Subject: Camera quadcopter for search teams

We make search equipment for fire brigades and mountain rescue and sell it through dealers, who also do the repairs. We need an FPV quadcopter that one searcher carries in and flies by its camera. We expect to build 300 a year.

With propellers on and battery off it must go into a 300 x 300 x 160 mm rucksack compartment. In flight it must pass through a 500 mm opening. Ready to fly without cargo it may weigh 1.7 kg. It must lift 1 kg of cargo, on a release that we add ourselves, with a burst thrust of three times the loaded weight. Without cargo we want 30 minutes aloft.

Our crews already own the battery: six-cell lithium-ion, 22.2 V, about 200 Wh, 0.84 kg, 43 mm wide and 64 mm high, with an XT60 plug. Its balance varies, so its position must be adjustable.

The camera is the standard 19 mm digital type, and its transmitter has a 20 mm M2 hole pattern. The pilot must be able to swing the view in flight from 20 degrees above the horizon to straight down, with nothing across the middle of the picture. The aircraft also carries an 868 MHz control link with a 146 mm dipole, a satellite receiver with compass, a 5.8 GHz video aerial and a finder buzzer.

It flies in dry weather from 0 to 40 °C and lands on floors, tarmac and gravel. Dealers must be able to change a bent arm without taking the electronics out. Use metric screws and standard connectors.

We have a general machine shop with sheet-metal, welding and assembly benches, and suppliers for castings, mouldings, printed parts, springs, sewn goods and circuit boards. We don't cut carbon fibre.

The designer's answer:

**What the brief fixes**

I budget 0.52 kg for the airframe with its wires. Adding up the pieces gives nearer 0.62 kg, an estimate to be weighed, so I size with that. Battery and cargo bring take-off to 0.62 + 0.84 + 1.0 = 2.46 kg, or 24 N. Three times that is 72 N, so each rotor must give at least 18 N in a burst.

**1. Seven-inch rotors, wide rather than square**

- Larger discs hover on less power. Ten-inch rotors, side by side with only a 12 mm gap, would be 520 mm wide and miss the 500 mm opening. Five-inch rotors need 7/5 = 1.4 times the power for the same lift, which comes off the flight time.
- With 178 mm discs, the motors stand 232 mm apart across and 190 mm along, 300 mm diagonally. The discs span 410 x 368 mm.
- A square layout on the same diagonal would bring the blade circles to 17 mm from the centreline, where they would strike the sides of the camera cage, whose outer faces stand 20.5 mm out. The wide one keeps them 27 mm out.

**2. The blades fold, the arms don't**

Fixed blades can't enter the compartment. Folding arms would put four joints where each arm bends most. Blades that swing 98 degrees each way let the aircraft pack to about 265 x 241 x 142 mm, and spin opens them again. At full speed a blade pulls about 300 N. Its 4 mm pin bears at least 1.5 mm in each of two hub plates: 300 / (2 x 1.5 x 4) = 25 MPa. The blade's eye is the weakest place, at 36 MPa against 62 at yield; its life under repeated bursts is to be tested. Balanced propellers of this kind are bought whole.

**3. Motors sized by the burst**

- A 2407 outrunner, wound for 1,300 rpm per volt, gives 0.00735 N m per ampere. At 20 A that is 0.147 N m and about 14 N of thrust; at 35 A it is 0.257 N m and about 24 N. Loaded hover needs 6 N a rotor.
- The winding loses 20² x 0.09 = 36 W at its steady current. Air passes through the open bell.
- Two 4 x 9 x 4 mm ball bearings carry the shaft. The propeller sits directly on the bell, with no reducer.
- Four motors at 20 A take 0.7 of the battery's voltage, so the pack gives 4 x 20 x 0.7 = 56 A. The XT60 is rated at 60 A. Below about 21 V the same power would draw more, so the flight controller must hold it back.

**4. Flat arms in a sandwich**

- Carbon is ruled out by the brief. Phenolic laminate, at roughly a seventh of aluminium's stiffness, would let an arm bend over 7 mm. I choose 7075-T6, 13 x 5 mm.
- From the plates' edge to the motor is 109 mm. At 24 N the tip rises 24 x 109³ / (3 x 71,700 x 135) = 1.1 mm. At the outer screw's hole the nominal stress is at most 24 x 114.5 / 41 = 67 MPa, against 500 at yield; even tripled at the hole's edge it is 201. Loaded hover brings a quarter of that, 50, against some 160 in fatigue.
- Two 2 mm plates clamp the four mitred roots. Each root is forked round a controller-stack screw, so an arm slides out with the boards in place.
- The cargo release hangs on two M3 nuts clinched into the bottom plate, 31 mm apart along the centreline. They lie midway between the rotors, where sliding the battery must bring the centre of gravity; cargo hung elsewhere would shift the balance. At full thrust it pulls 1.0 x 96 / 2.46 = 39 N, half on each nut. Between two stack screws that adds 19.5 x 30.5 / (4 x 5.2) = 29 MPa to the 70 estimated below, against 500 at yield. A release up to 15 mm wide leaves the arm and stack screws within reach, and its own screws may go 6 mm deep.
- The plates and arms are routed from sheet and anodised. At 300 a year no press tool is needed; the shape must only accept the cutter's inside radii, 1.5 mm on outlines and 0.8 mm in slots.

**5. The battery on top, free to slide**

- The top plate stands on six 20 mm posts. The controller stack's screws end 1 mm under it.
- At full thrust the battery and cargo press with 1.84 x 96 / 2.46 = 72 N. I use 74 N, with the cargo counted on the pad. Plate stresses are estimated at 70 MPa or less, plus the release's 29 in the bottom plate, to be tested.
- A 2 mm rubber pad grips the pack, and two 20 mm straps hold it in place. The socket stands beside the pack, on a lobe of the plate.

**6. A camera that looks straight down past the nose**

- A servo on the camera's own axis would need 19 + 22.7 = 41.7 mm of width; the cage has 35 mm. So the servo lies behind and turns the cradle one to one through a parallel link with 7.5 mm cranks.
- The camera's moving parts weigh about 10 g. With their centre taken 5 mm off the axis, at four times gravity, they need 0.01 x 40 x 0.005 = 0.002 N m. The servo gives 0.027 steadily.
- Travel is 115 degrees, from 25 up to straight down, where the lens dips into a bay in the main plate.
- Three bearings with 0.03 mm play each leave 0.09 / 7.5 = 0.7 degrees at mid travel and about 1.3 at the ends.
- The cage's sides are 3 mm phenolic laminate, lighter than aluminium. A round bar above the camera and a rectangular anchor behind it join them.

**7. Radios at the tail, power in the middle**

One nylon tail mount carries the satellite receiver, the dipole and the video aerial, whose head stands above the battery. The speed controller and flight controller sit on soft grommets at the standard 30.5 mm pitch. The video transmitter stands on 8 mm standoffs above the control receiver, and air passes over its fins.

**How each family is made**

- Main, bottom and top plates, arms, cage sides: routed sheet.
- Posts, cross bar, guard sleeves, tilt bushes: turned. Cage anchor: milled.
- Motor guards: moulded in TPU; 1,200 a year repay a small mould.
- Camera bracket, cradle, tail mount: printed in nylon powder, since their crosswise or leaning holes would need moving cores in a mould. The bracket's bearing holes are reamed.
- Tilt link: 1 mm stainless sheet, cut and reamed.
- Battery pad: die-cut. Straps: cut and sewn webbing.
- Controllers: assembled circuit boards.
- Bought: motors, propellers, servo, camera, radios, connectors, clinch nuts, screws.

**Wiring**

- Two 12 AWG leads run from socket to speed controller, with a 1,000 µF capacitor at its pads.
- Three motor leads run along each arm in a braided sleeve under cloth tape.
- An eight-way loop joins the two boards. The video lead is the only one from the flight controller that carries 10 V, and has its only five-way plug.
- The camera's lead has a bow of slack for the tilt.

**Order of assembly**

1. Clinch 14 nuts into the main plate; fit the posts.
2. Build the tilt unit on the bench, drop it over the front posts, then fit the anchor and cage. The front arms would block the cage's rear screws, so they come later.
3. Lay in the arms, close them with the bottom plate, its two nuts already clinched, and drive the screws.
4. Fit motors, guards and lead sleeves.
5. Solder the battery leads and capacitor to the speed controller on the bench; fit it, solder the motor leads and wrap the arms.
6. Fit the flight controller, receiver, buzzer, tail unit and video transmitter.
7. Close the top plate, thread the straps, check motor directions, then fit the propellers.

To change an arm, a dealer unwraps its leads, takes off the motor and guard, removes two arm screws, slackens the stack screws and slides it out.

**Check against the brief**

- Packed size: met, about 265 x 241 x 142 mm in 300 x 300 x 160.
- 500 mm opening: met, 410 mm wide and 478 mm across the diagonal.
- Mass without cargo: met on the estimate, 1.46 kg of the 1.7 allowed, which leaves 0.24 for the release; to be weighed.
- Cargo and burst thrust: 96 / 24 = 4 times the loaded weight by calculation, if the pack's voltage holds; to be tested. Even three times needs 18 V from the pack at 105 A. The crews must give its limits, and if it can't do that, a stronger pack is needed. The release has its two nuts in the bottom plate, fit for the 39 N that the cargo pulls at full thrust.
- 30 minutes: to be tested. Ideal hover power is about 110 W; at half that efficiency it is 220 W, and the pack allows 400 W.
- Camera travel: met in level hover, from 25 degrees up, against 20 asked, to straight down. Forward flight dips the nose, and beyond 5 degrees of dip the view falls short of 20. The upward travel must grow to suit the crews' search speed, and the bar above the camera must move clear of it.
- Clear picture: met. The cage's round bar lies 56 degrees or more above the horizon, and the picture's centre goes no higher than 25. A second bar low in the nose, 26.7 mm from the tilt axis, would hide the centre from 42 to 53 degrees down, so the nose stays open there and a branch can reach the lens. Whether the 3 mm sides survive a nose-first crash without that bar is to be tested; thicker ones would add mass.
- Battery fit and adjustment: met for its width, height and plug; the 280 mm straps close round 43 x 64 mm with 46 to lap. Its length isn't given; it has about 150 mm between the cage and the aerial's mast, so how far it can slide to balance is to be tested with the crews' packs.
- Arm change: met; the boards stay in.
- Screws and connectors: met, with M2, M2.5 and M3 screws, forming screws in plastic, and XT60, JST SH and U.FL connectors. Camera and transmitter fit their standard patterns.
- Radio reception: to be tested. All the radios and the buzzer are aboard. The compass sits 32 mm behind the dipole's steel wire, so its heading needs a test too; if it errs, the two must stand further apart.
- Temperature: to be tested. The speed controller sheds some 10 W and relies on the propellers' wash, so its steady 20 A a motor must be proved on the first board, and the windings' 36 W each in air at 40 °C.
- Landing: missed on coarse gravel, and on any ground with a release more than 7 mm high; otherwise to be tested. The belly clears the ground by only 5 mm, so coarse gravel will touch it. The soft landing feet must be longer, and stouter so as not to buckle, by amounts to be found with the release fitted and on the crews' gravel; the compartment leaves 160 - 142 = 18 mm, and anything beyond that must come off for packing.

Two more trade-offs. Bursts draw about 135 A through the 60 A connector, so they must last only seconds. The flight controller ends them by itself after two seconds, bringing the total back to 60 A, or to the pack's own limit if that is lower. How hot the contacts and the crews' cells get in repeated bursts is to be measured, and may shorten that time. The motors have no fuse, because a blown one would drop the aircraft; the flight controller limits the current instead.

The model that follows still has the short feet and only 25 degrees of upward camera travel. I won't release it until both are put right.

design.py (build123d, millimetres) builds the pieces and their assembly, and ends with product, the parts list, where each made piece names the folder of its shop programs. Its other words: bodies: what moves as one, the first standing still; joins: how the copies of a body hold; joints: a tree, each at 0 in the pose drawn; stops: copies that meet at the end of a range; loops: pins that close a linkage; cables: drawn only; order: each copy with the way it comes from, and how far; show: about six seconds of the product at work; carries: the load of its use; yearly: how many are made in a year; spec: the ratings, loads, sizes and flows of such a product; drives: what moves each axis; tools: tool points with their payload; balances: it walks, flies, swims or balances. Part 1 of 3:

FILE: design.py
"""Seven-inch FPV search quadcopter, blades folded, without its battery. The nose points to -y, the left side is +x."""

import functools
import math

from build123d import *


UP = (Align.CENTER, Align.CENTER, Align.MIN)
DOWN = (Align.CENTER, Align.CENTER, Align.MAX)
SIDES = (1, -1)
M3_CLEAR, M25_CLEAR, M2_CLEAR = 3.2, 2.7, 2.2
LEAD_IN = 0.3

# ---- Frame: heights of the decks
ARM_Z, ARM_T = 9, 5
BOTTOM_T, MAIN_T, TOP_T, PAD_T = 2, 2, 2, 2
POST_D, POST_L, POST_THREAD = 5, 20, 6
BOTTOM_Z = ARM_Z - BOTTOM_T
MAIN_Z = ARM_Z + ARM_T
DECK_Z = MAIN_Z + MAIN_T
TOP_Z = DECK_Z + POST_L
SEAT_Z = TOP_Z + TOP_T
INSIDE_R, SLOT_R = 1.5, 0.8  # least inside corners of a routed outline and of a slot

# ---- Arms: a wide X of 300 mm
MOTOR_X, MOTOR_Y = 116, 95
ARM_L = math.hypot(MOTOR_X, MOTOR_Y)
ARM_ANGLE = math.degrees(math.atan2(MOTOR_Y, MOTOR_X))
CORNERS = [(-1, -1), (1, -1), (1, 1), (-1, 1)]  # front right, front left, rear left, rear right
ARM_W, ARM_PAD_R, SHAFT_OPENING = 13, 12, 6.5
ROOT_W, ROOT_WIDE_TO, ROOT_ENDS, ROOT_NOSE, ROOT_GAP = 16, 22, 34, 5, 0.1  # mitred root, narrow enough to pass the middle post's screw
ARM_SCREWS = [(11, -3.6), (35.5, 0)]  # from the centre, along the arm and across it
FORK_W = 3.4  # the root is forked round the stack's screw, so an arm slides out with the boards in place
MOTOR_PCD = 16  # standard 16 mm motor face, M3
STACK_PITCH = 30.5  # standard controller stack, M3
STACK_AT = [(sx * STACK_PITCH / 2, sy * STACK_PITCH / 2) for sx, sy in CORNERS]
PRESS_NUT_HOLE, PRESS_NUT_SHANK, PRESS_NUT_D, PRESS_NUT_H = 4.2, 1.4, 6.3, 1.5  # standard SP-M3-2 self-clinching nut; the arm screws end inside it
WRAP_FROM, WRAP_TO, WRAP_T = 50, 126, 0.25
MOTOR_WIRE_D, LEAD_BEND_R = 2.2, 8.2
SLEEVE_TO, SLEEVE_T, SLEEVE_BEND_R, SLEEVE_RISE = 135, 0.25, 10, 7.5  # the motor leads' sleeve rises from the wrap to the speed controller, clear of the plate's ear and its nut
SLEEVE_SLOPE = math.degrees(math.acos(1 - SLEEVE_RISE / 2 / SLEEVE_BEND_R))
SLEEVE_FROM, SLEEVE_Z = WRAP_FROM - 2 * SLEEVE_BEND_R * math.sin(math.radians(SLEEVE_SLOPE)), MAIN_Z + SLEEVE_T + MOTOR_WIRE_D / 2
SLEEVE_WAY = [(SLEEVE_FROM, SLEEVE_Z + SLEEVE_RISE, 0), ((SLEEVE_FROM + WRAP_FROM) / 2, SLEEVE_Z + SLEEVE_RISE / 2, -SLEEVE_SLOPE), (WRAP_FROM, SLEEVE_Z, 0), (SLEEVE_TO, SLEEVE_Z, 0)]  # along the arm, height, climb

# ---- Plates
FRONT_POST, MID_POST = (11, -43), (16, 27.5)
REAR_POST = (11, 70)
POSTS = [(side * x, y) for x, y in (FRONT_POST, MID_POST, REAR_POST) for side in SIDES]
EAR_END, EAR_W, WAIST_X = 41, 14, 27.5
MAIN_NOSE, MAIN_TAIL, MAIN_HALF = -75.5, 75, 20
BOTTOM_END = 21
RELEASE_AT, BOTTOM_WINDOW = [(0, side * 15.5) for side in SIDES], (0, 11, 18)  # nuts for the cargo release, midway between the rotors, and a window that ends clear of them
CENTRE_WINDOW, BAY_WINDOWS, WINDOW_R = (0, 11, 32), [(-61, 21, 8), (41, 12, 8)], 3  # y, across and along; they save weight where the plates are lightly stressed
LENS_BAY_HALF, LENS_BAY_END = 7.7, -72.8  # the lens looks straight down through the nose
TOP_HALF, TOP_NOSE_HALF, TOP_NOSE, TOP_SHOULDER, TOP_TAIL = 19, 24, -72.5, -37.5, 75
TOP_NOTCH, LOBE_X, LOBE_HALF = -63, -35.5, 15.5
PAD_HALF, PAD_NOSE, PAD_NOTCH, PAD_TAIL, PAD_RELIEF_R = 15, -68.5, -62.5, 65, 4
VENT_D, VENT_PITCH, VENT_FIRST, VENT_ROWS = 6, 12, -61, 11
VENTS = [(side * VENT_PITCH / 2, VENT_FIRST + row * VENT_PITCH) for row in range(VENT_ROWS) for side in SIDES]

# ---- Camera cage: (y, z) in the side view
BAR_L, CAGE_T, CAGE_LOW, CAGE_HOLE_D = 35, 3, 6.5, 5.5
BARS, ANCHOR_Y, ANCHOR_Z = [(-86.5, 43)], -51.5, 10  # no bar low in the nose, where the camera looks
CAGE_SCREWS = [*BARS, (ANCHOR_Y, ANCHOR_Z)]
ANCHOR_W, ANCHOR_H, ANCHOR_PITCH, ANCHOR_RELIEF = 6, MAIN_Z - BOTTOM_Z, 10, (5, 2)  # the rear bar is screwed under the main plate; across and deep of its relief for the bracket's screw
ANCHOR_AT = [(side * ANCHOR_PITCH / 2, ANCHOR_Y) for side in SIDES]
CAGE_REAR, CAGE_FIRST_HOLE, CAGE_HOLE_PITCH = -42, -90, 10.5
CAGE_HOLES = [(CAGE_FIRST_HOLE + k * CAGE_HOLE_PITCH, z) for z, count in ((27, 5), (14.5, 3)) for k in range(count)]
TAB_Y, TAB_L = -60, 9  # the cage's tab in the top plate
TONGUE_Y, TONGUE_L, TONGUE_DEEP = -58.5, 9, 1.5  # the main plate's tongue in the cage side
JOINT_PLAY, SHEET_PLAY, PRINTED_PLAY = 0.1, 0.3, 0.3  # between routed faces, more for a sheet's thickness, and in a printed hole

# ---- Motor: 24 x 7 stator, 12 slots, 14 poles; heights from the arm
BELL_D, MOTOR_SEAT, STUD_L, SEAT_D = 29, 16.3, 17, 11  # standard 2407 frame; the stud stands two threads clear of its nut
MOTOR_H = MOTOR_SEAT + STUD_L
BASE_D, BASE_T, BASE_LEG, TUBE_D, TUBE_H = 24.9, 3.5, 6, 10.6, 13.5
STATOR_D, STATOR_Z, STATOR_H, END_TURN, SLOTS = 24, 5.5, 7, 1.5, 12
POLES, MAGNET_T, AIR_GAP, RING_Z, RING_H = 14, 1.5, 0.25, 4, 9
SHAFT_D, STUD_D, COLLAR_T, BEARING_D, BEARING_W = 4, 5, 0.6, 9, 4  # 684 bearings
BEARING_Z = (2.4, TUBE_H - BEARING_W)
GUARD_R, GUARD_LOW, GUARD_FLOOR, GUARD_BACK = 15.4, 5, 2, -3
FOOT_X, FOOT_D = 8.8, (4.6, 6)  # the landing foot under the arm's tip, at the ground and at its root
GUARD_SCREWS, MOTOR_SCREWS = (45, -45), (135, -135)  # the outer two take the guard too; the inner two bear on the arm itself
BUSH_FLANGE_T = 0.6
GUARD_SLEEVE = (4.4, GUARD_FLOOR - BUSH_FLANGE_T, 7, M3_CLEAR)  # shank across and long, flange across, bore; it takes the screw's force past the soft floor

# ---- Folding propeller, 7 x 4 inch
PROP_R, HINGE_R, LOBE_R, LOBE_WAIST = 89, 10.5, 4.7, 6.4
HUB_BORE, HUB_LOWER_T, HUB_GAP, HUB_UPPER_T, COLUMN_R = 5.1, 2.8, 4.2, 2.8, 6  # 5 mm standard propeller bore
SPIGOT_D, SPIGOT_H = 7.5, 1  # the upper plate comes fixed on it
PIN_D, PIN_L, PIN_CHAMFER, PIN_HOLE, PIN_FLOOR = 4, 8, 0.3, 4.1, 0.8
ROOT_R, ROOT_T, ROOT_L, ROOT_HOLE, ROOT_CROWN = 5.5, 4, 5, 4.15, 0.5  # a blade pulls 300 N at peak torque: 36 MPa at the eye's bore, 10 in a loaded hover, against 62 at yield
FOLD = 98  # a blade swings this far each way, until its shank meets the hub's column
CAMBER, BLADE_TAIL, BLADE_NOSE = 0.04, 0.3, 0.05  # arch of the mean line, thickness of the trailing edge, the round nose's share of the chord
BLADE_ROWS = [  # from the hinge, leading edge, trailing edge, pitch angle, rise, thickness, what is left of the root's square section
    (ROOT_L, ROOT_R, ROOT_R, 0, 0, ROOT_T, 1),
    (6.5, 5.6, 5.6, 1, 0, 3.8, 0.8),
    (8.5, 5.9, 5.9, 7, 0.1, 3.2, 0.45),
    (11, 6.5, 6.5, 16, 0.3, 2.6, 0.15),
    (14, 7.1, 7.2, 23, 0.6, 2.15, 0.03),
    (18, 7.4, 7.5, 26, 0.8, 1.8, 0),
    (24, 7.5, 7.3, 24, 0.9, 1.5, 0),
    (32, 7.5, 6.6, 20.5, 0.8, 1.25, 0),
    (41, 7.2, 5.6, 17, 0.6, 1.1, 0),
    (50, 6.6, 4.6, 14.5, 0.4, 1, 0),
    (59, 5.8, 3.7, 13, 0.1, 0.9, 0),
    (66, 4.9, 3.1, 11.5, -0.1, 0.8, 0),
    (71, 4, 2.6, 11, -0.3, 0.7, 0),
    (74.5, 3.1, 1.9, 10.5, -0.4, 0.6, 0),
    (77, 2, 1.2, 10, -0.5, 0.55, 0),
    (PROP_R - HINGE_R, 0.9, 0.4, 10, -0.5, 0.5, 0),
]
HUB_Z = MAIN_Z + MOTOR_SEAT
BLADE_Z = HUB_Z + HUB_LOWER_T + HUB_GAP / 2
PROP_NUT_Z = HUB_Z + HUB_LOWER_T + HUB_GAP + HUB_UPPER_T
ROTORS = ["front right", "front left", "rear left", "rear right"]
HUB_ANGLES = [44, 151.5, -142.5, -50.5]
SWINGS = [(-1, -95, 97), (2, -FOLD, FOLD), (0, -FOLD, FOLD), (-5.5, -FOLD, FOLD)]  # each blade's angle from its lobe
TURNS = [-1, 1, -1, 1]  # seen from above, 1 is anticlockwise

# ---- Camera and its tilt drive
TILT, TILT_RANGE = 25, 115  # it stands at the top of a range that ends straight down
PIVOT_Y, PIVOT_Z = -80.5, 29.4
CAMERA_W, CAMERA_BACK, CAMERA_FRONT, LENS_D, LENS_FRONT = 19, 4, 6.5, 13.4, 15  # standard 19 mm camera, M2 side holes
CAMERA_SCREW_PITCH, BEZEL_R, GLASS_R = 13.6, 3.9, 2.6
CRADLE_IN, CRADLE_WALL, CRANK_OUT = 9.55, 1.6, 12.7
CRANK_R, LINK_L, LINK_RISE, LINK_T, LINK_W, LINK_EYE = 7.5, 21.5, 20, 1, 1.5, 5  # parallel linkage
CRANK_ANGLE = LINK_RISE + 90 + TILT_RANGE / 2  # from straight ahead, upward
CHEEK_IN, CHEEK_T, CHEEK_EYE_R, CHEEK_REAR, BRACKET_T = 11.45, 2.2, 3, -69.3, 1.8
BRACKET_SCREWS, BRACKET_BOSS_H = [(-14, -47.5), (7, -68.1)], 6.2
DRIVER_WAY = 3.8  # the servo's rear screw and its driver pass the right boss
CHEEK_HOLE, LINK_HOLE, REAMED_PLAY = 3.5, 3, 0.03  # the three bearings leave the camera under a degree of play at mid travel
PIVOT_BUSH, LINK_BUSH = (CHEEK_HOLE - REAMED_PLAY, 2.7, 5, M2_CLEAR), (LINK_HOLE - REAMED_PLAY, 1.2, 4, 1.8)  # journal across and long, flange across, bore
FORMING_PILOT = {1.7: 1.3, 2.2: 1.7}  # for thread-forming screws in printed nylon
SERVO_L, SERVO_W, SERVO_UP, SERVO_DOWN, SERVO_AX = 19.6, 8.2, 3, 13.5, 4.9  # 5 g servo
SERVO_EARS, SERVO_EAR_T, SERVO_HOLES, SERVO_BOSS, SERVO_SPLINE, HORN_TOP = 26.6, 1.2, 23.4, 2.6, 3.9, 9.2
SERVO_X = HORN_TOP - CRANK_OUT
SERVO_Y, SERVO_Z = PIVOT_Y + LINK_L * math.cos(math.radians(LINK_RISE)), PIVOT_Z - LINK_L * math.sin(math.radians(LINK_RISE))
SERVO_SCREW_Y = [SERVO_Y - SERVO_AX + SERVO_L / 2 + side * SERVO_HOLES / 2 for side in SIDES]

# ---- Tail
TONGUE_T, TAIL_END, TAIL_ROOT_HALF, TAIL_TIP_HALF, TAIL_SLEEVE_D = 5, 130, 15.5, 11, 8.4
GPS_Y, GPS_BOARD, GPS_T, PATCH, PATCH_T = 119.5, 18, 3, 15, 4
TIER, TIER_T, ELECTRODE = 13, 1.5, 10.5  # the patch's upper tier
GROOVE_W, GROOVE_DEEP, PLUG_SLOT, PLUG_SLOT_Y = 4.4, 1.2, (8.8, 3.6), GPS_Y - 6  # for the satellite receiver's lead and plug
MAST_Y, MAST_LEAN, MAST_L, MAST_BASE, MAST_TOP = 76, 20, 55.5, 8.8, 6.6  # six-sided, across its flats
MAST_Z = DECK_Z + TONGUE_T
STEM_D, STEM_FROM, HEAD_FROM, HEAD_D, HEAD_L, HEAD_SEAM = 3.5, 10, 115, 16, 11.5, 3  # along the mast
MAST_BORE = 4  # sintered 0.25 small it still passes the stem and the lead's plug, and leaves room for the glue
MAST_WINDOW_W, MAST_WINDOW_FROM, MAST_WINDOW_TO, STEM_LEDGE = 3.6, 2, 15, 0.8  # the plug comes out forward; the stem stands on a ledge that begins this far behind its axis
DIPOLE_Y, DIPOLE_Z, DIPOLE_HALF, DIPOLE_HUB_D, DIPOLE_HUB_L = 87.5, 11, 73, 4.6, 15

# ---- Battery seat
XT60_X, XT60_L, XT60_W, XT60_SCREWS, XT60_PINS = -28.6, 15.8, 8.4, 20.5, 7.2  # standard XT60E-M panel plug
XT60_FLANGE_T, XT60_FLOOR, XT60_BELOW, XT60_CUP, XT60_CUP_D = 4, 5, 10, 4.5, 4.2
BATTERY_LEAD_D, BOOT_T, BOOT_L, BOOT_TURNS = 3.8, 0.5, 4, (100, 135)  # the ways that the two leads leave their cups
STRAP_W, STRAP_T, BUCKLE_WIRE, BUCKLE_SPAN, BUCKLE_R = 20, 1.5, 2.5, 13.5, 3
STRAP_L = 280  # both alike: 28 for the sewn eye, 206 round a 43 x 64 pack and the deck, and 46 to lap
FRONT_STRAP_Y, REAR_STRAP_Y = -37, 35.5
FRONT_BUCKLE, REAR_BUCKLE = (-18, SEAT_Z + 2 * STRAP_T + 0.05, 186.5), (-23, 44.5, 192)  # x and z of the sewn bar, and the way to the other bar
EYE_R, LAYER, STITCH = 1.5 * STRAP_T, STRAP_T + 0.05, 4.6  # the eye is stitched shut this far from the bar
UNDER_Z = TOP_Z - STRAP_T / 2 - 0.05

# ---- Electronics
VOLTS, MOTOR_AMPS, DUTY = 22.2, 20, 0.7  # six cells; a motor's steady current, and the share of the battery's voltage that it then takes
BOARD_T, BOARD_HOLE, BOARD_CORNER = 1.6, 4, 3
ESC_W, ESC_L, FC_W = 44.5, 44, 37
GROMMET_D, GROMMET_LOWER, GROMMET_UPPER = 6, 2.6, 1.6
GROMMET_H = GROMMET_LOWER + BOARD_T + GROMMET_UPPER
ESC_Z = DECK_Z + PRESS_NUT_H + GROMMET_LOWER
FC_Z = ESC_Z + GROMMET_H
PHASE_PAD_X, PHASE_PAD_Y, PHASE_HOLE = 20.2, (1.95, 5.85, 9.75), 2.1
BATTERY_PAD_X, BATTERY_PAD_Y, BATTERY_HOLE = (4.2, -8), 19.2, 3.2  # plus and minus
CAP_D, CAP_L, CAP_PITCH, CAP_LEAD_D, CAP_HOLE = 10, 20, 5, 0.6, 1
CAP_X, CAP_Y, CAP_PAD_X, CAP_PAD_Y = 7.5, 28.5, (9.2, 12), 20  # it lies across the deck, its leads to the left
SOCKET_DEEP, SOCKET_H, PLUG_OUT = 4.25, 2.9, 2  # JST SH, 1 mm pitch
FC_MOUTH, ESC_MOUTH = FC_W / 2 - 0.6, ESC_L / 2 - 0.6
SOCKETS = {  # ways, x and y of the mouth, turn (0 opens forward), height of the board's top
    "esc out": (8, 5.5, -ESC_MOUTH, 0, ESC_Z + BOARD_T),
    "esc in": (8, 5.5, -FC_MOUTH, 0, FC_Z + BOARD_T),
    "servo": (3, -6.5, -FC_MOUTH, 0, FC_Z + BOARD_T),
    "buzzer": (3, -FC_MOUTH, -6.5, -90, FC_Z + BOARD_T),
    "receiver": (4, FC_MOUTH, 6.5, 90, FC_Z + BOARD_T),
    "video": (5, -5, FC_MOUTH, 180, FC_Z + BOARD_T),  # the only 10 V outlet, and the board's only five-way socket
    "gps": (6, 4.5, FC_MOUTH, 180, FC_Z + BOARD_T),
}
VTX_Y, VTX_W, VTX_PITCH, VTX_T, VTX_SINK, STANDOFF_L = 51, 27, 20, 1.2, 5, 8  # standard 20 mm pattern, M2; air passes over the fins, under the strap
VTX_Z = DECK_Z + STANDOFF_L
VIDEO_LEAD_X, CAMERA_LEAD_X, CAMERA_WAYS = -3.5, 4, 4  # the transmitter's sockets for the controller's lead and the camera's
VTX_AT = [(sx * VTX_PITCH / 2, VTX_Y + sy * VTX_PITCH / 2) for sx, sy in CORNERS]
RECEIVER_Y, RECEIVER, RECEIVER_BARE, RECEIVER_BOARD_T = 53.3, (18, 10, 3.5), 4.5, 1  # its sleeve is open on top at the right end, round the antenna socket
BUZZER_Y, BUZZER = -32.5, (19, 11, 12)
TIE_W, TIE_T = 2.5, 1
COAX_HOLE, COAX_HOLE_D, COAX_BORE, COAX_FLANGE_D, COAX_FLANGE_T = (-14.5, 52), 6, 4, 8.5, 1.2  # the dipole's plug passes the grommet
COAX_D, UFL_D, UFL_H, UFL_BASE, UFL_BASE_T = 1.13, 2, 1.25, 2.6, 0.35  # standard U.FL socket
UFL_PLUG_D, UFL_MATED, UFL_TAIL, UFL_LEAD_Z = 2.7, 2.5, 3.2, 1.7
VTX_UFL, RECEIVER_UFL = (0, VTX_W / 2 - 2, VTX_T), ((RECEIVER_BARE - RECEIVER[0]) / 2, COAX_HOLE[1] - RECEIVER_Y, RECEIVER_BOARD_T)


def polar(radius, angle):
    return Vector(radius * math.cos(math.radians(angle)), radius * math.sin(math.radians(angle)))


def on_arm(along, across=0, corner=(1, 1)):
    """A point of the plan, given along an arm and across it (positive toward the body's long axis)."""
    point = polar(along, ARM_ANGLE) + polar(across, ARM_ANGLE + 90)
    return (corner[0] * point.X, corner[1] * point.Y)


def rounded(corners):
    """A face through corners (x, y) or (x, y, radius)."""
    points, turns = [Vector(*corner[:2]) for corner in corners], []
    for k, (corner, point) in enumerate(zip(corners, points)):
        back, on = (points[k - 1] - point).normalized(), (points[(k + 1) % len(points)] - point).normalized()
        radius, half = corner[2] if len(corner) > 2 else 0, math.radians(back.get_angle(on)) / 2
        reach, crown = radius / math.tan(half), radius / math.sin(half) - radius
        turns.append((point + back * reach, point + (back + on).normalized() * crown, point + on * reach) if radius else (point,))
    edges = []
    for turn, after in zip(turns, turns[1:] + turns[:1]):
        if len(turn) == 3:
            edges.append(Edge.make_three_point_arc(*turn))
        edges.append(Edge.make_line(turn[-1], after[0]))
    face = Face(Wire(edges))
    return face if face.normal_at().Z > 0 else -face


def flipped(corners, sx=-1, sy=1):
    """The mirror image of a run of corners, in the order that carries the outline on."""
    return [(sx * x, sy * y, *rest) for x, y, *rest in reversed(corners)]


def turned(profile):
    """Revolves an outline of (radius, z) about z, into the piece that is being built."""
    return revolve(Plane.XZ * rounded(profile), Axis.Z)


def led_in(d, depth=None):
    """Cuts a hole with a chamfer at its mouth into the piece that is being built."""
    return CounterSinkHole(d / 2, d / 2 + LEAD_IN, depth, 90)


def from_below(*points):
    return Locations(*[Plane(point, z_dir=(0, 0, -1)) for point in points])


def tenon(root, tip, middle, length):
    """Corners (out, along) of a tab whose shoulders are square down to its root: a relief beside each takes the cutter's radius."""
    shoulder, beyond, floor = length / 2, length / 2 + 2 * INSIDE_R + 0.2, root - INSIDE_R - 0.1
    half = [(tip, shoulder - LEAD_IN), (tip - LEAD_IN, shoulder), (floor, shoulder, INSIDE_R), (floor, beyond, INSIDE_R), (root, beyond)]
    return [(out, middle + along, *radius) for out, along, *radius in flipped(half, 1, -1) + half]


def mortise(length, width):
    """A slot along x whose ends are flat over its whole width: the cutter runs out into its flanks."""
    end, back, out = length / 2, length / 2 - 2 * SLOT_R - 0.1, width / 2 + SLOT_R + 0.1
    quarter = [(end, out, SLOT_R), (back, out, SLOT_R), (back, width / 2)]
    half = flipped(quarter, 1, -1) + quarter
    return rounded(half + flipped(half))


def window(y, across, along):
    half = [(across / 2, y - along / 2, WINDOW_R), (across / 2, y + along / 2, WINDOW_R)]
    return rounded(half + flipped(half))


ARM_SCREW_AT = [on_arm(*at, corner) for corner in CORNERS for at in ARM_SCREWS]
PRESS_NUT_AT = ARM_SCREW_AT + STACK_AT + ANCHOR_AT
TIES = {  # place on the deck, width and height of what is tied down, radius of its top
    "Receiver tie": (Pos(0, RECEIVER_Y), *RECEIVER[1:], 0),
    "Buzzer tie": (Pos(0, BUZZER_Y), *BUZZER[1:], 0),
    "Capacitor tie": (Pos(CAP_X - 4.5, CAP_Y), CAP_D, CAP_D, CAP_D / 2 - 0.05),
}


# ---------------------------------------------------------------- Aluminium frame
# With the rated load on the pad at full thrust the top plate bears 25 MPa and the main and bottom plates 70 at most, against 500 at yield; the cargo release adds 29 to the bottom plate


def make_arm():
    """Origin at the aircraft's centre, x toward the motor. Two of the four lie on their backs."""
    slope, half = math.tan(math.radians(ARM_ANGLE)), ROOT_W / 2
    fore, side = ROOT_GAP / math.sin(math.radians(ARM_ANGLE)), ROOT_GAP / math.cos(math.radians(ARM_ANGLE))
    flank = [(ROOT_WIDE_TO, half, 10), (ROOT_ENDS, ARM_W / 2, 20), (ARM_L - 21, ARM_W / 2, 14), (ARM_L - 5.6, ARM_PAD_R, ARM_PAD_R - 0.1), (ARM_L + ARM_PAD_R, ARM_PAD_R, ARM_PAD_R - 0.1)]
    stack, prong = polar(STACK_PITCH / math.sqrt(2), 45 - ARM_ANGLE), FORK_W / 2
    fork = [(ROOT_NOSE, stack.Y - prong, 0.8), (stack.X + prong, stack.Y - prong, M3_CLEAR / 2), (stack.X + prong, stack.Y + prong, M3_CLEAR / 2), (ROOT_NOSE, stack.Y + prong, 0.8)]
    root = [(half / slope + fore, -half, 1), (ROOT_NOSE, -(ROOT_NOSE - fore) * slope, 1), *fork, (ROOT_NOSE, (ROOT_NOSE - side) / slope, 1), (half * slope + side, half, 1)]
    with BuildPart() as arm:
        with BuildSketch():
            add(rounded(root + flank + flipped(flank, 1, -1)))
        extrude(amount=ARM_T)
        with Locations((0, 0, ARM_T)):
            with Locations(*ARM_SCREWS):
                Hole(M3_CLEAR / 2)
            with Locations((ARM_L, 0)):
                Hole(SHAFT_OPENING / 2)
                with PolarLocations(MOTOR_PCD / 2, 4, 45):
                    Hole(M3_CLEAR / 2)
    return arm.part


def ear(corner):
    """The two corners of a plate's ear over an arm, the outer one first."""
    return [(*on_arm(EAR_END, across, corner), 3.5) for across in (-EAR_W / 2, EAR_W / 2)]


def waist(corner):
    """Where the outer edge of an ear runs into the plate's flank."""
    along = (WAIST_X - on_arm(0, -EAR_W / 2)[0]) / math.cos(math.radians(ARM_ANGLE))
    return (*on_arm(along, -EAR_W / 2, corner), 8)


def make_bottom_plate():
    """Clamps the arm roots from below and carries the cargo release"""
    along = (BOTTOM_END - on_arm(0, EAR_W / 2)[1]) / math.sin(math.radians(ARM_ANGLE))
    quarter = [waist((1, 1)), *ear((1, 1)), (*on_arm(along, EAR_W / 2), 8)]
    half = flipped(quarter, 1, -1) + quarter
    with BuildPart() as plate:
        with BuildSketch():
            add(rounded(half + flipped(half)))
            add(window(*BOTTOM_WINDOW), mode=Mode.SUBTRACT)
        extrude(amount=BOTTOM_T)
        with Locations((0, 0, BOTTOM_T)), Locations(*RELEASE_AT):
            Hole(PRESS_NUT_HOLE / 2)
        with Locations((0, 0, BOTTOM_T)), Locations(*ARM_SCREW_AT, *STACK_AT):
            Hole(M3_CLEAR / 2)
    return plate.part


LENS_BAY = [(LENS_BAY_HALF - 2.5, LENS_BAY_END, 3), (LENS_BAY_HALF + 0.5, MAIN_NOSE, 1)]


def make_main_plate():
    edge = BAR_L / 2 - JOINT_PLAY  # the cage's sides seat on their anchor, clear of this edge
    tongue = tenon(edge, BAR_L / 2 + TONGUE_DEEP, TONGUE_Y, TONGUE_L)
    half = [*LENS_BAY, (edge, MAIN_NOSE, 2), *tongue, (edge, CAGE_REAR + 4, 4), *ear((1, -1))[::-1], waist((1, -1)), waist((1, 1)), *ear((1, 1)), (MAIN_HALF, 36, 8), (MAIN_HALF, 62, 20), (TAIL_ROOT_HALF, MAIN_TAIL, 4)]
    with BuildPart() as plate:
        with BuildSketch():
            add(rounded(half + flipped(half)))
            add([window(*size) for size in (CENTRE_WINDOW, *BAY_WINDOWS)], mode=Mode.SUBTRACT)
            with Locations(*[place * Pos(0, side * (width + TIE_T) / 2) for place, width, _, _ in TIES.values() for side in SIDES]):  # for the cable ties
                SlotOverall(TIE_W + 3, 2, mode=Mode.SUBTRACT)
        extrude(amount=MAIN_T)
        with Locations((0, 0, MAIN_T)):
            with Locations(*PRESS_NUT_AT):
                Hole(PRESS_NUT_HOLE / 2)
            with Locations(*POSTS):
                Hole(M3_CLEAR / 2)
            with Locations(*VTX_AT):
                Hole(M2_CLEAR / 2)
            with Locations(*BRACKET_SCREWS):
                Hole(1.2)
            with Locations(COAX_HOLE):
                Hole(COAX_HOLE_D / 2)
    return plate.part


def xt60_outline(grow=0.0, radius=0.9):
    """The keyed section of an XT60: square at the plus pin, bevelled at the minus pin."""
    x, y, bevel = XT60_W / 2 + grow, XT60_L / 2 + grow, 2.6 + 0.6 * grow
    half = [(x, -y, radius), (x, y - bevel, 3 + grow), (x - bevel, y, 3 + grow)]
    return rounded(half + flipped(half))


def make_top_plate():
    nose = [(0, TOP_NOTCH, 6), (7.5, TOP_NOSE + 3, 6), (15, TOP_NOSE, 8), (TOP_NOSE_HALF, TOP_NOSE, 5), (TOP_NOSE_HALF, TOP_SHOULDER - 2.5, 3), (TOP_HALF, TOP_SHOULDER, INSIDE_R)]
    tail = [(TOP_HALF, 56, 20), (TAIL_ROOT_HALF, TOP_TAIL, 4)]
    lobe = [(-TOP_HALF, LOBE_HALF + 1.5, 7), (LOBE_X, LOBE_HALF - 1, 7), (LOBE_X, -LOBE_HALF, 5), (-TOP_HALF, -LOBE_HALF, INSIDE_R)]
    with BuildPart() as plate:
        with BuildSketch():
            add(rounded(nose + tail + flipped(tail) + lobe + flipped(nose[1:])))
            with Locations((XT60_X, 0)):
                add(xt60_outline(JOINT_PLAY), mode=Mode.SUBTRACT)
            with Locations(*[(side * (BAR_L + CAGE_T + SHEET_PLAY) / 2, TAB_Y) for side in SIDES]):
                add(mortise(TAB_L + JOINT_PLAY, CAGE_T + SHEET_PLAY + 2 * JOINT_PLAY), rotation=90, mode=Mode.SUBTRACT)
        extrude(amount=TOP_T)
        with Locations((0, 0, TOP_T)):
            with Locations(*POSTS):
                Hole(M3_CLEAR / 2)
            with Locations((XT60_X, XT60_SCREWS / 2), (XT60_X, -XT60_SCREWS / 2)):
                Hole(M25_CLEAR / 2)
            with Locations(*VENTS):
                Hole(VENT_D / 2)
    return plate.part


def make_cage_side(side):
    """Lies flat with its inner face up: x runs along the aircraft (aft for the right side), y is the height."""
    tab = [(y, z, *radius) for z, y, *radius in reversed(tenon(TOP_Z, SEAT_Z, TAB_Y, TAB_L))]
    brow = [(TOP_NOSE - 0.6, TOP_Z, INSIDE_R), (TOP_NOSE - 2, SEAT_Z + 0.5, 2), (-88.8, 48, 4), (-101.5, 25, 50), (-103, CAGE_LOW, 4)]
    outline = [(CAGE_REAR, CAGE_LOW, 9), (CAGE_REAR, TOP_Z, 1), *tab, *brow]
    with BuildPart() as plate:
        with BuildSketch():
            add(rounded(outline))
        extrude(amount=CAGE_T)
        with Locations((0, 0, CAGE_T)):
            with Locations(*CAGE_SCREWS):
                Hole(M3_CLEAR / 2)
            with Locations(*CAGE_HOLES):
                Hole(CAGE_HOLE_D / 2)
        with BuildSketch(Plane.XY.offset(CAGE_T)):  # takes the main plate's tongue
            with Locations((TONGUE_Y, MAIN_Z + MAIN_T / 2)):
                add(mortise(TONGUE_L + JOINT_PLAY, MAIN_T + SHEET_PLAY))
        extrude(amount=-TONGUE_DEEP - JOINT_PLAY, mode=Mode.SUBTRACT)
        if side > 0:
            mirror(about=Plane.YZ, mode=Mode.REPLACE)
    return plate.part


def make_left_cage_side():
    return make_cage_side(1)


def make_right_cage_side():
    return make_cage_side(-1)


def make_pillar(length):
    """Round aluminium pillar, tapped M3 at both ends."""
    with BuildPart() as pillar:
        Cylinder(POST_D / 2, length, align=UP)
        chamfer(pillar.edges().filter_by(GeomType.CIRCLE), 0.2)
        with Locations(Plane.XY.offset(length), Plane(origin=(0, 0, 0), z_dir=(0, 0, -1))):
            Hole(1.5, POST_THREAD)
            Hole(1.25, POST_THREAD + 2)
    return pillar.part


def make_post():
    return make_pillar(POST_L)


def make_cross_bar():
    return make_pillar(BAR_L)


ANCHOR_RELIEF_AT = (BRACKET_SCREWS[0][0], BRACKET_SCREWS[0][1] - ANCHOR_Y)


def make_cage_anchor():
    """The cage's rear bar: the sides are screwed to its ends, and it to the main plate, whose underside is z = 0"""
    with BuildPart() as anchor:
        Box(BAR_L, ANCHOR_W, ANCHOR_H, align=DOWN)
        with GridLocations(ANCHOR_PITCH, 0, 2, 1):
            Hole(M3_CLEAR / 2)
        with Locations(ANCHOR_RELIEF_AT):
            Hole(ANCHOR_RELIEF[0] / 2, ANCHOR_RELIEF[1])
        with Locations(*[Plane((side * BAR_L / 2, 0, ANCHOR_Z - MAIN_Z), z_dir=(side, 0, 0)) for side in SIDES]):
            Hole(1.5, POST_THREAD)
            Hole(1.25, POST_THREAD + 2)
    return anchor.part


def make_motor_guard():
    """Bumper round the outer half of an arm's tip, with the landing foot; x points outward, z = 0 is the ground."""
    inner, floor = ARM_PAD_R + 0.1, ARM_Z - GUARD_FLOOR
    shank, _, flange, _ = GUARD_SLEEVE
    with BuildPart() as guard:
        turned([(inner, ARM_Z), (inner + 0.1, MAIN_Z), (GUARD_R - 0.15, MAIN_Z, 1), (GUARD_R, ARM_Z), (GUARD_R - 0.15, GUARD_LOW, 1.5), (inner + 0.2, GUARD_LOW, 0.5), (inner, floor)])
        ends = [(GUARD_BACK + 0.3, GUARD_LOW, 4), (GUARD_R + 5, GUARD_LOW), (GUARD_R + 5, MAIN_Z), (GUARD_BACK + 0.3, MAIN_Z, 3), (GUARD_BACK, ARM_Z)]
        extrude(Plane.XZ * rounded(ends), GUARD_R + 1, both=True, mode=Mode.INTERSECT)
        with BuildSketch(Plane.XY.offset(floor)):
            Circle(inner)
            Rectangle(inner, 2 * inner, align=(Align.MIN, Align.CENTER), mode=Mode.INTERSECT)
            Circle(SHAFT_OPENING / 2, mode=Mode.SUBTRACT)
        extrude(amount=GUARD_FLOOR)
        with from_below(*[polar(MOTOR_PCD / 2, angle) + Vector(0, 0, floor) for angle in GUARD_SCREWS]):
            CounterBoreHole(shank / 2, flange / 2 + 0.1, BUSH_FLANGE_T, GUARD_FLOOR)
        with Locations((FOOT_X, 0)):
            Cone(FOOT_D[0] / 2, FOOT_D[1] / 2, floor, align=UP)
        fillet(guard.edges().group_by(Axis.Z)[0], 1)
    return guard.part


def make_guard_sleeve():
    return make_bush(*GUARD_SLEEVE)


def make_lead_sleeve():
    """Braid round an arm's three motor leads; x runs along the arm from the aircraft's centre"""
    mouth, turn, landing, end = (Vector(along, 0, z) for along, z, _ in SLEEVE_WAY)
    with BuildPart() as sleeve:
        with BuildLine() as way:
            fall = TangentArc(mouth, turn, tangent=(1, 0, 0))
            TangentArc(turn, landing, tangent=fall % 1)
            Line(landing, end)
        with BuildSketch(Plane.YZ.offset(mouth.X)), Locations((0, mouth.Z)):
            SlotCenterToCenter(2 * MOTOR_WIRE_D, MOTOR_WIRE_D + 2 * SLEEVE_T)
            SlotCenterToCenter(2 * MOTOR_WIRE_D, MOTOR_WIRE_D, mode=Mode.SUBTRACT)
        sweep(path=way.wire())
    return sleeve.part


def make_arm_wrap():
    """Cloth tape round the arm and the sleeve of its three motor leads."""
    def section(grow):
        x, r = ARM_W / 2 + grow, MOTOR_WIRE_D / 2 + SLEEVE_T
        spread = r / (ARM_W / 2 - MOTOR_WIRE_D)  # the tape runs from the arm's edge to a tangent on the sleeve
        half = [(x, -grow, grow), (x, ARM_T + grow * (1 - spread) / (1 + spread), grow), (MOTOR_WIRE_D + spread * (r + grow), ARM_T + 2 * r + grow, r + grow)]
        return Plane.YZ.offset(WRAP_FROM) * rounded(half + flipped(half))

    with BuildPart() as wrap:
        extrude(section(WRAP_T), WRAP_TO - WRAP_FROM, (1, 0, 0))
        extrude(section(0), WRAP_TO - WRAP_FROM, (1, 0, 0), mode=Mode.SUBTRACT)
    return wrap.part


# ---------------------------------------------------------------- Battery seat


def pad_relief(x, y):
    """A bay in the pad's edge round a post's screw."""
    return [(PAD_HALF, y - PAD_RELIEF_R - 2, 1.5), (x - PAD_RELIEF_R + 0.5, y - PAD_RELIEF_R + 1, 2.5), (x - PAD_RELIEF_R + 0.5, y + PAD_RELIEF_R - 1, 2.5), (PAD_HALF, y + PAD_RELIEF_R + 2, 1.5)]


PAD_FLANK = [(8.5, PAD_NOSE, 5), (PAD_HALF, PAD_NOSE, 4), *pad_relief(*FRONT_POST), *pad_relief(*MID_POST), (PAD_HALF, PAD_TAIL, 4)]
PAD_OUTLINE = [(0, PAD_NOTCH, 4), *PAD_FLANK, *flipped(PAD_FLANK)]


def make_battery_pad():
    with BuildPart() as pad:
        with BuildSketch():
            add(rounded(PAD_OUTLINE))
            with Locations(*VENTS):
                Circle(VENT_D / 2, mode=Mode.SUBTRACT)
        extrude(amount=PAD_T)
    return pad.part


def strap_route(front):
    """Centre line of a slack strap in (x, z): its sewn end, the bends (x, z, radius; negative is clockwise) and its free tail."""
    x, z, way = FRONT_BUCKLE if front else REAR_BUCKLE
    bar = Vector(x, z) + polar(BUCKLE_SPAN, way)
    if front:
        near, far, sewn_turn, sewn_run = (-3, 43, 11), (4, 39.5, 14.5), 42.5, 4.5
        left = [(27, 29, -3), (TOP_HALF - 1.5, UNDER_Z - 3, 3)]
        right = [(-TOP_HALF + 1, UNDER_Z - 6, 6), (-43, 21.5, -3.5), (-7.3, 26.5, -29.5)]
        droop = -28
    else:
        near, far, sewn_turn, sewn_run = (-11, 57.5, 13.5), (-5, 48.5, 22.5), 48, 0.5
        left = [(TOP_HALF - 0.2, UNDER_Z + EYE_R, -EYE_R)]
        right = [(-TOP_HALF + 3.5, UNDER_Z - 3, 3), (-23.5, 32, -3), (bar.X, bar.Y, -EYE_R), (-17, 51.5, -21.5)]
        droop = -47
    arch = [(*near[:2], -near[2]), (*far[:2], -far[2])]
    eye = (x, z, -EYE_R)
    throat, _, rising = strap_runs([eye, arch[0]])[0]
    stitch = throat + polar(STITCH, rising) + polar(LAYER + EYE_R, rising - 90)
    sewn = Vector(near[:2]) + polar(near[2] - LAYER, rising + 90 - sewn_turn) + polar(sewn_run, rising - sewn_turn)
    route = [(sewn.X, sewn.Y, 0), (*near[:2], near[2] - LAYER), (stitch.X, stitch.Y, EYE_R), eye, *arch, *left, *right, (*far[:2], -far[2] - LAYER)]
    leaves = Vector(far[:2]) + polar(far[2] + LAYER, droop + 90)
    trial = leaves + polar(STRAP_W, droop)
    tail = trial + polar(STRAP_L - strap_laid([*route, (trial.X, trial.Y, 0)])[0], droop)
    return [*route, (tail.X, tail.Y, 0)]


def strap_laid(route):
    """A route's length, and for each bend how far along its middle lies, its angle and its radius."""
    runs, bends, length = strap_runs(route), [], 0
    for (start, end, heading), (_, _, radius), (_, _, after) in zip(runs, route[1:], runs[1:]):
        way = 1 if radius > 0 else -1
        angle = (after - heading) * way % 360
        arc = math.radians(angle) * abs(radius)
        length += (end - start).length + arc
        bends.append((length - arc / 2, way * angle, abs(radius)))
    return length + (runs[-1][1] - runs[-1][0]).length, bends


def strap_runs(route):
    """The straight runs between the bends of a route: start, end and heading."""
    runs = []
    for (x0, z0, r0), (x1, z1, r1) in zip(route, route[1:]):
        heading = math.degrees(math.atan2(z1 - z0, x1 - x0) - math.asin((r1 - r0) / math.hypot(x1 - x0, z1 - z0)))
        runs.append((Vector(x0, z0) + polar(r0, heading - 90), Vector(x1, z1) + polar(r1, heading - 90), heading))
    return runs


def make_strap(front):
    runs, edges, ends = strap_runs(strap_route(front)), [], []
    for side in SIDES:
        lines = [(start + polar(side * STRAP_T / 2, heading + 90), end + polar(side * STRAP_T / 2, heading + 90), heading) for start, end, heading in runs]
        edges += [Edge.make_line(start, end) for start, end, _ in lines]
        edges += [Edge.make_tangent_arc(a[1], polar(1, a[2]), b[0]) for a, b in zip(lines, lines[1:])]
        ends.append((lines[0][0], lines[-1][1]))
    with BuildPart() as strap:
        extrude(Plane.XZ * Face(Wire(edges + [Edge.make_line(a, b) for a, b in zip(*ends)])), STRAP_W, (0, 1, 0))
    return strap.part


def make_front_strap():
    return make_strap(True)


def make_rear_strap():
    return make_strap(False)


def make_buckle():
    """Closed wire ring; its butt weld lies at the origin, inside the strap's sewn eye."""
    half = STRAP_W / 2 + BUCKLE_R - 0.5
    with BuildPart() as buckle:
        with BuildLine() as path:
            FilletPolyline((0, 0), (0, half), (BUCKLE_SPAN, half), (BUCKLE_SPAN, 0), radius=BUCKLE_R)
        with BuildSketch(Plane.XZ):
            Circle(BUCKLE_WIRE / 2)
        sweep(path=path.wire())
        mirror(about=Plane.XZ)
    return buckle.part


def make_xt60_housing():
    """z = 0 is the flange's face, under the top plate."""
    with BuildPart() as housing:
        extrude(Pos(0, 0, -XT60_BELOW) * xt60_outline(), XT60_BELOW + TOP_T + 0.8)
        with BuildSketch():
            RectangleRounded(XT60_W, XT60_SCREWS + 6.5, 3)
        extrude(amount=-XT60_FLANGE_T)
        extrude(Pos(0, 0, -XT60_FLOOR) * xt60_outline(-0.8, 0.4), 10, mode=Mode.SUBTRACT)
        with GridLocations(0, XT60_SCREWS, 1, 2):
            Hole(1.25, XT60_FLANGE_T)
        with GridLocations(0, XT60_PINS, 1, 2):
            Hole(1.75)
    return housing.part


def make_xt60_pin():
    with BuildPart() as pin:
        cup, end, r = -XT60_BELOW, -XT60_BELOW - XT60_CUP, XT60_CUP_D / 2
        turned([(0, cup - 0.6), (1.6, cup - 0.6), (1.6, end), (r, end), (r, cup), (1.75, cup), (1.75, -XT60_FLOOR), (r, -XT60_FLOOR), (r, 0.5 - XT60_FLOOR), (1.75, 0.5 - XT60_FLOOR), (1.75, 1.8, 0.3), (0.9, 1.8), (0.9, -3), (0, -3)])
        with Locations((0, 0, 2)), PolarLocations(0, 2, 0, 180):
            Box(4, 0.15, 4.5, align=DOWN, mode=Mode.SUBTRACT)
    return pin.part


def make_contact_boot():
    """Heat-shrink over a solder cup and the start of its lead, which leaves along x; z = 0 is the cup's middle"""
    r = XT60_CUP_D / 2
    with BuildPart() as boot:
        turned([(0, -XT60_CUP / 2 - BOOT_T), (r + BOOT_T, -XT60_CUP / 2 - BOOT_T, BOOT_T), (r + BOOT_T, XT60_CUP / 2), (0, XT60_CUP / 2)])
        Cylinder(XT60_CUP / 2 - 0.05, BOOT_L, rotation=(0, 90, 0), align=UP)
        Cylinder(r, XT60_CUP, mode=Mode.SUBTRACT)
        Cylinder(BATTERY_LEAD_D / 2, BOOT_L, rotation=(0, 90, 0), align=UP, mode=Mode.SUBTRACT)
    return boot.part


# ---------------------------------------------------------------- Motor, a bought unit


def make_motor_base():
    with BuildPart() as base:
        with BuildSketch():
            with PolarLocations(0, 2, 45, 180):
                SlotOverall(BASE_D, BASE_LEG)
            Circle(TUBE_D / 2 + 0.8)
        extrude(amount=BASE_T)
        Cylinder(TUBE_D / 2, TUBE_H, align=UP)
        with Locations((0, 0, TUBE_H)):
            CounterBoreHole(BEARING_D / 2 - 0.5, BEARING_D / 2, BEARING_W)
        Cylinder(BEARING_D / 2, BEARING_Z[0] + BEARING_W, align=UP, mode=Mode.SUBTRACT)
        with PolarLocations(MOTOR_PCD / 2, 4, 45):
            Cylinder(1.5, BASE_T, align=UP, mode=Mode.SUBTRACT)
    return base.part


TOOTH_W, YOKE_R, SHOE_R = 1.7, 6.8, STATOR_D / 2 - 0.8


def make_stator_core():
    with BuildPart() as core:
        with BuildSketch(Plane.XY.offset(STATOR_Z)):
            Circle(STATOR_D / 2)
            Circle(SHOE_R, mode=Mode.SUBTRACT)
            with PolarLocations(STATOR_D / 2, SLOTS, 180 / SLOTS):
                Rectangle(3, 1.2, mode=Mode.SUBTRACT)
            with PolarLocations(0, SLOTS // 2, 0, 180):
                Rectangle(2 * SHOE_R + 0.4, TOOTH_W)
            Circle(YOKE_R)
            Circle(TUBE_D / 2, mode=Mode.SUBTRACT)
        extrude(amount=STATOR_H)
    return core.part


def make_winding():
    """Twelve coils, the ring of their connections and three tails."""
    inner, outer, low = YOKE_R + 0.2, SHOE_R - 0.4, BASE_T + 0.4
    ends = [Plane.YZ.offset(r) * Pos(0, STATOR_Z + STATOR_H / 2) * RectangleRounded(0.5 * r, STATOR_H + 2 * END_TURN, 1.4, mode=Mode.PRIVATE) for r in (inner, outer)]
    with BuildPart() as coil:
        loft(ends)
        with Locations((0, 0, STATOR_Z)):
            Box(STATOR_D, TOOTH_W, STATOR_H, align=UP, mode=Mode.SUBTRACT)
    with BuildPart() as winding:
        with PolarLocations(0, SLOTS):
            add(coil.part)
        turned([(inner + 0.3, low), (inner + 2.4, low), (inner + 2.4, low + 0.8), (inner + 0.3, low + 0.8)])
        with Locations((-inner - 1.2, 0, low + 0.2)), GridLocations(0, MOTOR_WIRE_D, 1, 3):
            Cylinder(0.6, low - 0.4, align=DOWN)
    return winding.part


def make_bearing_ring(bore, outside):
    with BuildPart() as ring:
        Cylinder(outside / 2, BEARING_W, align=UP)
        Hole(bore / 2)
    return ring.part


MAGNET_R = STATOR_D / 2 + AIR_GAP
RING_TOP = RING_Z + RING_H


def make_flux_ring():
    with BuildPart() as ring:
        turned([(MAGNET_R + MAGNET_T, RING_Z), (BELL_D / 2, RING_Z, 0.3), (BELL_D / 2, RING_TOP), (MAGNET_R + MAGNET_T, RING_TOP)])
    return ring.part


def make_magnet():
    with BuildPart() as magnet:
        with BuildSketch(Plane.XZ):
            with Locations((MAGNET_R + MAGNET_T / 2, STATOR_Z + STATOR_H / 2)):
                Rectangle(MAGNET_T, STATOR_H)
        revolve(axis=Axis.Z, revolution_arc=0.8 * 360 / POLES)
    return magnet.part

def make_bell():
    """Open top of the rotor: six twin spokes from the propeller's seat to the rim. The seat is serrated and drawn flat"""
    rim, seat, lip, ceiling = BELL_D / 2, SEAT_D / 2, MAGNET_R + MAGNET_T, STATOR_Z + STATOR_H + END_TURN + 0.4
    with BuildPart() as bell:
        turned([(STUD_D / 2, TUBE_H + COLLAR_T), (seat, TUBE_H + COLLAR_T), (seat + 1, ceiling), (SHOE_R, ceiling), (lip - 1.3, RING_TOP + 0.5), (lip - 1.3, RING_TOP - 0.4), (lip, RING_TOP - 0.4), (lip, RING_TOP), (rim, RING_TOP),
                (rim, RING_TOP + 1.1, 1), (rim - 2, ceiling + 1.1, 2), (seat + 0.5, MOTOR_SEAT - 0.2), (seat, MOTOR_SEAT), (STUD_D / 2, MOTOR_SEAT)])
        with BuildSketch(Plane.XY.offset(MOTOR_SEAT)):
            with PolarLocations(0, 6, 30):
                add(rounded([(6.3, -1.6, 0.8), (10.9, -3.9, 0.8), (11.9, 0, 6), (10.9, 3.9, 0.8), (6.3, 1.6, 0.8)]))
            with PolarLocations(0, 6):
                add(rounded([(6.8, -0.6, 0.5), (11.7, -1.3, 0.6), (11.7, 1.3, 0.6), (6.8, 0.6, 0.5)]))
        extrude(amount=RING_TOP - MOTOR_SEAT, mode=Mode.SUBTRACT)
    return bell.part


def make_motor_shaft():
    """Hollow, with a collar under the bell, the M5 propeller stud above and a thread for the thread-locked retaining screw below."""
    low = BEARING_Z[0]
    with BuildPart() as shaft:
        turned([(1.25, low), (SHAFT_D / 2, low), (SHAFT_D / 2, TUBE_H), (2.8, TUBE_H), (3.6, TUBE_H + 0.2), (3.6, TUBE_H + COLLAR_T), (STUD_D / 2, TUBE_H + COLLAR_T),
                (STUD_D / 2, MOTOR_H - 0.4), (STUD_D / 2 - 0.4, MOTOR_H), (1.25, MOTOR_H)])
    return shaft.part


def make_shaft_washer():
    with BuildPart() as washer:
        Cylinder(2.8, 0.5, align=DOWN)
        Hole(M25_CLEAR / 2)
    return washer.part


# ---------------------------------------------------------------- Folding propeller, a bought unit


def hub_outline():
    lobe = [(LOBE_WAIST / math.tan(math.radians(60)), -LOBE_WAIST, 6), (HINGE_R + LOBE_R, -LOBE_R + 0.6, LOBE_R), (HINGE_R + LOBE_R, LOBE_R - 0.6, LOBE_R)]
    return rounded([(*tuple(Vector(x, y).rotate(Axis.Z, turn))[:2], r) for turn in (0, 120, 240) for x, y, r in lobe])


def make_lower_hub():
    """Plate with the column that spaces the upper plate and stops the folded blades."""
    with BuildPart() as hub:
        extrude(hub_outline(), HUB_LOWER_T)
        with BuildSketch(Plane.XY.offset(HUB_LOWER_T)):
            Circle(COLUMN_R)
            with PolarLocations(HINGE_R, 3):
                Circle(ROOT_R + ROOT_CROWN + 0.2, mode=Mode.SUBTRACT)
                for side in SIDES:
                    Rectangle(2 * ROOT_L, 2 * ROOT_R, side * FOLD, (Align.MIN, Align.CENTER), Mode.SUBTRACT)
        extrude(amount=HUB_GAP, taper=0.5)
        Cylinder(SPIGOT_D / 2, HUB_LOWER_T + HUB_GAP + SPIGOT_H, align=UP)
        Hole(HUB_BORE / 2)
        with Locations((0, 0, HUB_LOWER_T)), PolarLocations(HINGE_R, 3):
            Hole(PIN_HOLE / 2, HUB_LOWER_T - PIN_FLOOR)
    return hub.part


def make_upper_hub():
    """Fast on the column's spigot, so that pins and blades stay in when the nut is off."""
    with BuildPart() as hub:
        extrude(hub_outline(), HUB_UPPER_T)
        fillet(hub.edges().group_by(Axis.Z)[-1], 0.6)
        with from_below((0, 0)):
            CounterBoreHole(HUB_BORE / 2, SPIGOT_D / 2, SPIGOT_H)
        with PolarLocations(HINGE_R, 3), from_below((0, 0)):
            Hole(PIN_HOLE / 2, HUB_UPPER_T - PIN_FLOOR)
    return hub.part


def camber_point(row, across):
    """A point of a blade's mean line: across is -1 at the trailing edge and 1 at the leading edge."""
    x, lead, trail, pitch, rise, _, square = row
    y = (lead - trail) / 2 + across * (lead + trail) / 2
    arch = CAMBER * (lead + trail) * (1 - square) * (1 - across**2)
    return Vector(x, y, rise + y * math.tan(math.radians(pitch)) + arch)


def blade_skin(row, back, side):
    """A point of the upper or lower skin, a share of the chord behind the nose: NACA four-digit thickness, blended into the root."""
    thick, square = row[5:]
    foil = 5 * (thick - 0.3 * BLADE_TAIL) * (0.2969 * back**0.5 - 0.126 * back - 0.3516 * back**2 + 0.2843 * back**3 - 0.1036 * back**4) + back * BLADE_TAIL / 2
    return camber_point(row, 1 - 2 * back) + Vector(0, 0, side * (square * thick / 2 + (1 - square) * foil))


def blade_section(row):
    """Upper skin, round nose, lower skin and the trailing edge's land."""
    square = row[6]
    start = BLADE_NOSE * (1 - square)
    stations = [(k / 10) ** 1.5 for k in range(11)]
    upper, lower = (Edge.make_spline([blade_skin(row, start + (1 - start) * s, side) for s in stations], parameters=stations) for side in SIDES)
    a, b = upper @ 0, lower @ 0
    reach = 4 / 3 * start * (row[1] + row[2])
    handles = [end + (other - end) * square / 3 + (skin % 0) * reach / (skin % 0).Y for end, other, skin in ((b, a, lower), (a, b, upper))]
    return Wire([upper, Edge.make_line(upper @ 1, lower @ 1), lower, Edge.make_bezier(b, *handles, a)])


@functools.cache
def make_blade(turn):
    """The hinge is at the origin and the blade runs along x; turn is 1 for an anticlockwise rotor."""
    with BuildPart() as blade:
        with BuildSketch():
            with Locations((-ROOT_CROWN, 0)):
                Circle(ROOT_R)
                Rectangle(ROOT_L + ROOT_CROWN, 2 * ROOT_R, align=(Align.MIN, Align.CENTER))
            Circle(ROOT_HOLE / 2, mode=Mode.SUBTRACT)
        extrude(amount=ROOT_T / 2, both=True)
        add(Solid.make_loft([blade_section(row) for row in BLADE_ROWS]))
        if turn < 0:
            mirror(about=Plane.XZ, mode=Mode.REPLACE)
    return blade.part


def make_anticlockwise_blade():
    return make_blade(1)


def make_clockwise_blade():
    return make_blade(-1)


def make_hinge_pin():
    """Bears over 1.5 mm or more in each hub, at 25 MPa under the blade's greatest pull."""
    with BuildPart() as pin:
        Cylinder(PIN_D / 2, PIN_L, align=UP)
        chamfer(pin.edges().filter_by(GeomType.CIRCLE), PIN_CHAMFER)
    return pin.part


PROP_NUT_H = 5


def make_propeller_nut():
    with BuildPart() as nut:
        with BuildSketch():
            RegularPolygon(4, 6, major_radius=False)
        extrude(amount=3.6)
        turned([(0, 0), (5.5, 0), (5.5, 0.6), (3.8, 1.6), (3.8, PROP_NUT_H, 0.8), (0, PROP_NUT_H)])
        Hole(STUD_D / 2)
    return nut.part


# ---------------------------------------------------------------- Camera and tilt drive


def make_camera_body():
    """The tilt axis is x, the optical axis z."""
    with BuildPart() as body:
        with BuildSketch(Plane.XY.offset(-CAMERA_BACK)):
            RectangleRounded(CAMERA_W, CAMERA_W, 2)
        extrude(amount=CAMERA_BACK + CAMERA_FRONT)
        chamfer(body.faces().sort_by(Axis.Z)[0].edges() + body.faces().sort_by(Axis.Z)[-1].edges(), 0.7)
        with Locations((3, 0, -CAMERA_BACK)):
            Box(7, 4, 1.2, align=DOWN)  # cable clamp
        with Locations((0, 0, CAMERA_FRONT)):
            Hole(6, 4)
            with GridLocations(CAMERA_SCREW_PITCH, CAMERA_SCREW_PITCH, 2, 2):  # the case's own screws, sunk in its face
                Hole(1.3, 0.8)
                with Locations((0, 0, -0.1)):
                    Cylinder(1.1, 0.7, align=DOWN)
                    with PolarLocations(0, 2, 0, 180):
                        Box(1.4, 0.3, 0.4, align=DOWN, mode=Mode.SUBTRACT)
        with Locations(*[Plane((side * CAMERA_W / 2, 0, 0), z_dir=(side, 0, 0)) for side in SIDES]):
            Hole(1, 3.8)
    return body.part


def make_lens_barrel():
    with BuildPart() as barrel:
        turned([(0, CAMERA_FRONT - 4), (6, CAMERA_FRONT - 4), (6, LENS_FRONT - 5.5), (LENS_D / 2, LENS_FRONT - 5), (LENS_D / 2, LENS_FRONT, 0.4), (BEZEL_R, LENS_FRONT),
                (BEZEL_R - 0.3, LENS_FRONT - 0.6), (GLASS_R, LENS_FRONT - 0.6), (GLASS_R, LENS_FRONT - 2), (0, LENS_FRONT - 2)])
    return barrel.part


def make_lens_glass():
    with BuildPart() as glass:
        with BuildSketch(Plane.XZ):
            with BuildLine():
                Polyline((0, LENS_FRONT - 0.2), (0, LENS_FRONT - 2), (GLASS_R, LENS_FRONT - 2), (GLASS_R, LENS_FRONT - 0.8))
                TangentArc((0, LENS_FRONT - 0.2), (GLASS_R, LENS_FRONT - 0.8), tangent=(1, 0))
            make_face()
        revolve(axis=Axis.Z)
    return glass.part


CRANK_AT = polar(CRANK_R, 90 - CRANK_ANGLE + TILT)  # (y, z) in the camera's frame


def make_cradle():
    """Holds the camera by its floor and side holes, and carries the crank; in the camera's frame"""
    out = CRADLE_IN + CRADLE_WALL
    with BuildPart() as cradle:
        with BuildSketch(Plane.YZ):
            add(rounded([(-out, -CAMERA_BACK, 1), (3.5, -CAMERA_BACK, 3), (3.5, CAMERA_BACK, 3), (-out, CAMERA_BACK, 1)]))
        extrude(amount=out, both=True)
        with BuildSketch(Plane.YZ.offset(-CRADLE_IN)):
            SlotCenterPoint(CRANK_AT / 2, CRANK_AT, 4.6)
        extrude(amount=-CRADLE_WALL)
        with BuildSketch(Plane.YZ.offset(-CRADLE_IN)), Locations(CRANK_AT):
            Circle(2.2)
        extrude(amount=CRADLE_IN - CRANK_OUT)
        with Locations((0, -CRADLE_IN, 0)):
            Box(2 * CRADLE_IN, 30, 30, align=(Align.CENTER, Align.MIN, Align.CENTER), mode=Mode.SUBTRACT)
        Cylinder(M2_CLEAR / 2, 3 * out, rotation=(0, 90, 0), mode=Mode.SUBTRACT)
        with Locations(Plane((-CRANK_OUT, CRANK_AT.X, CRANK_AT.Y), z_dir=(-1, 0, 0))):
            Hole(FORMING_PILOT[1.7] / 2, 4)
    return cradle.part


PILLAR_W, PILLAR_L = 3.6, 5.5
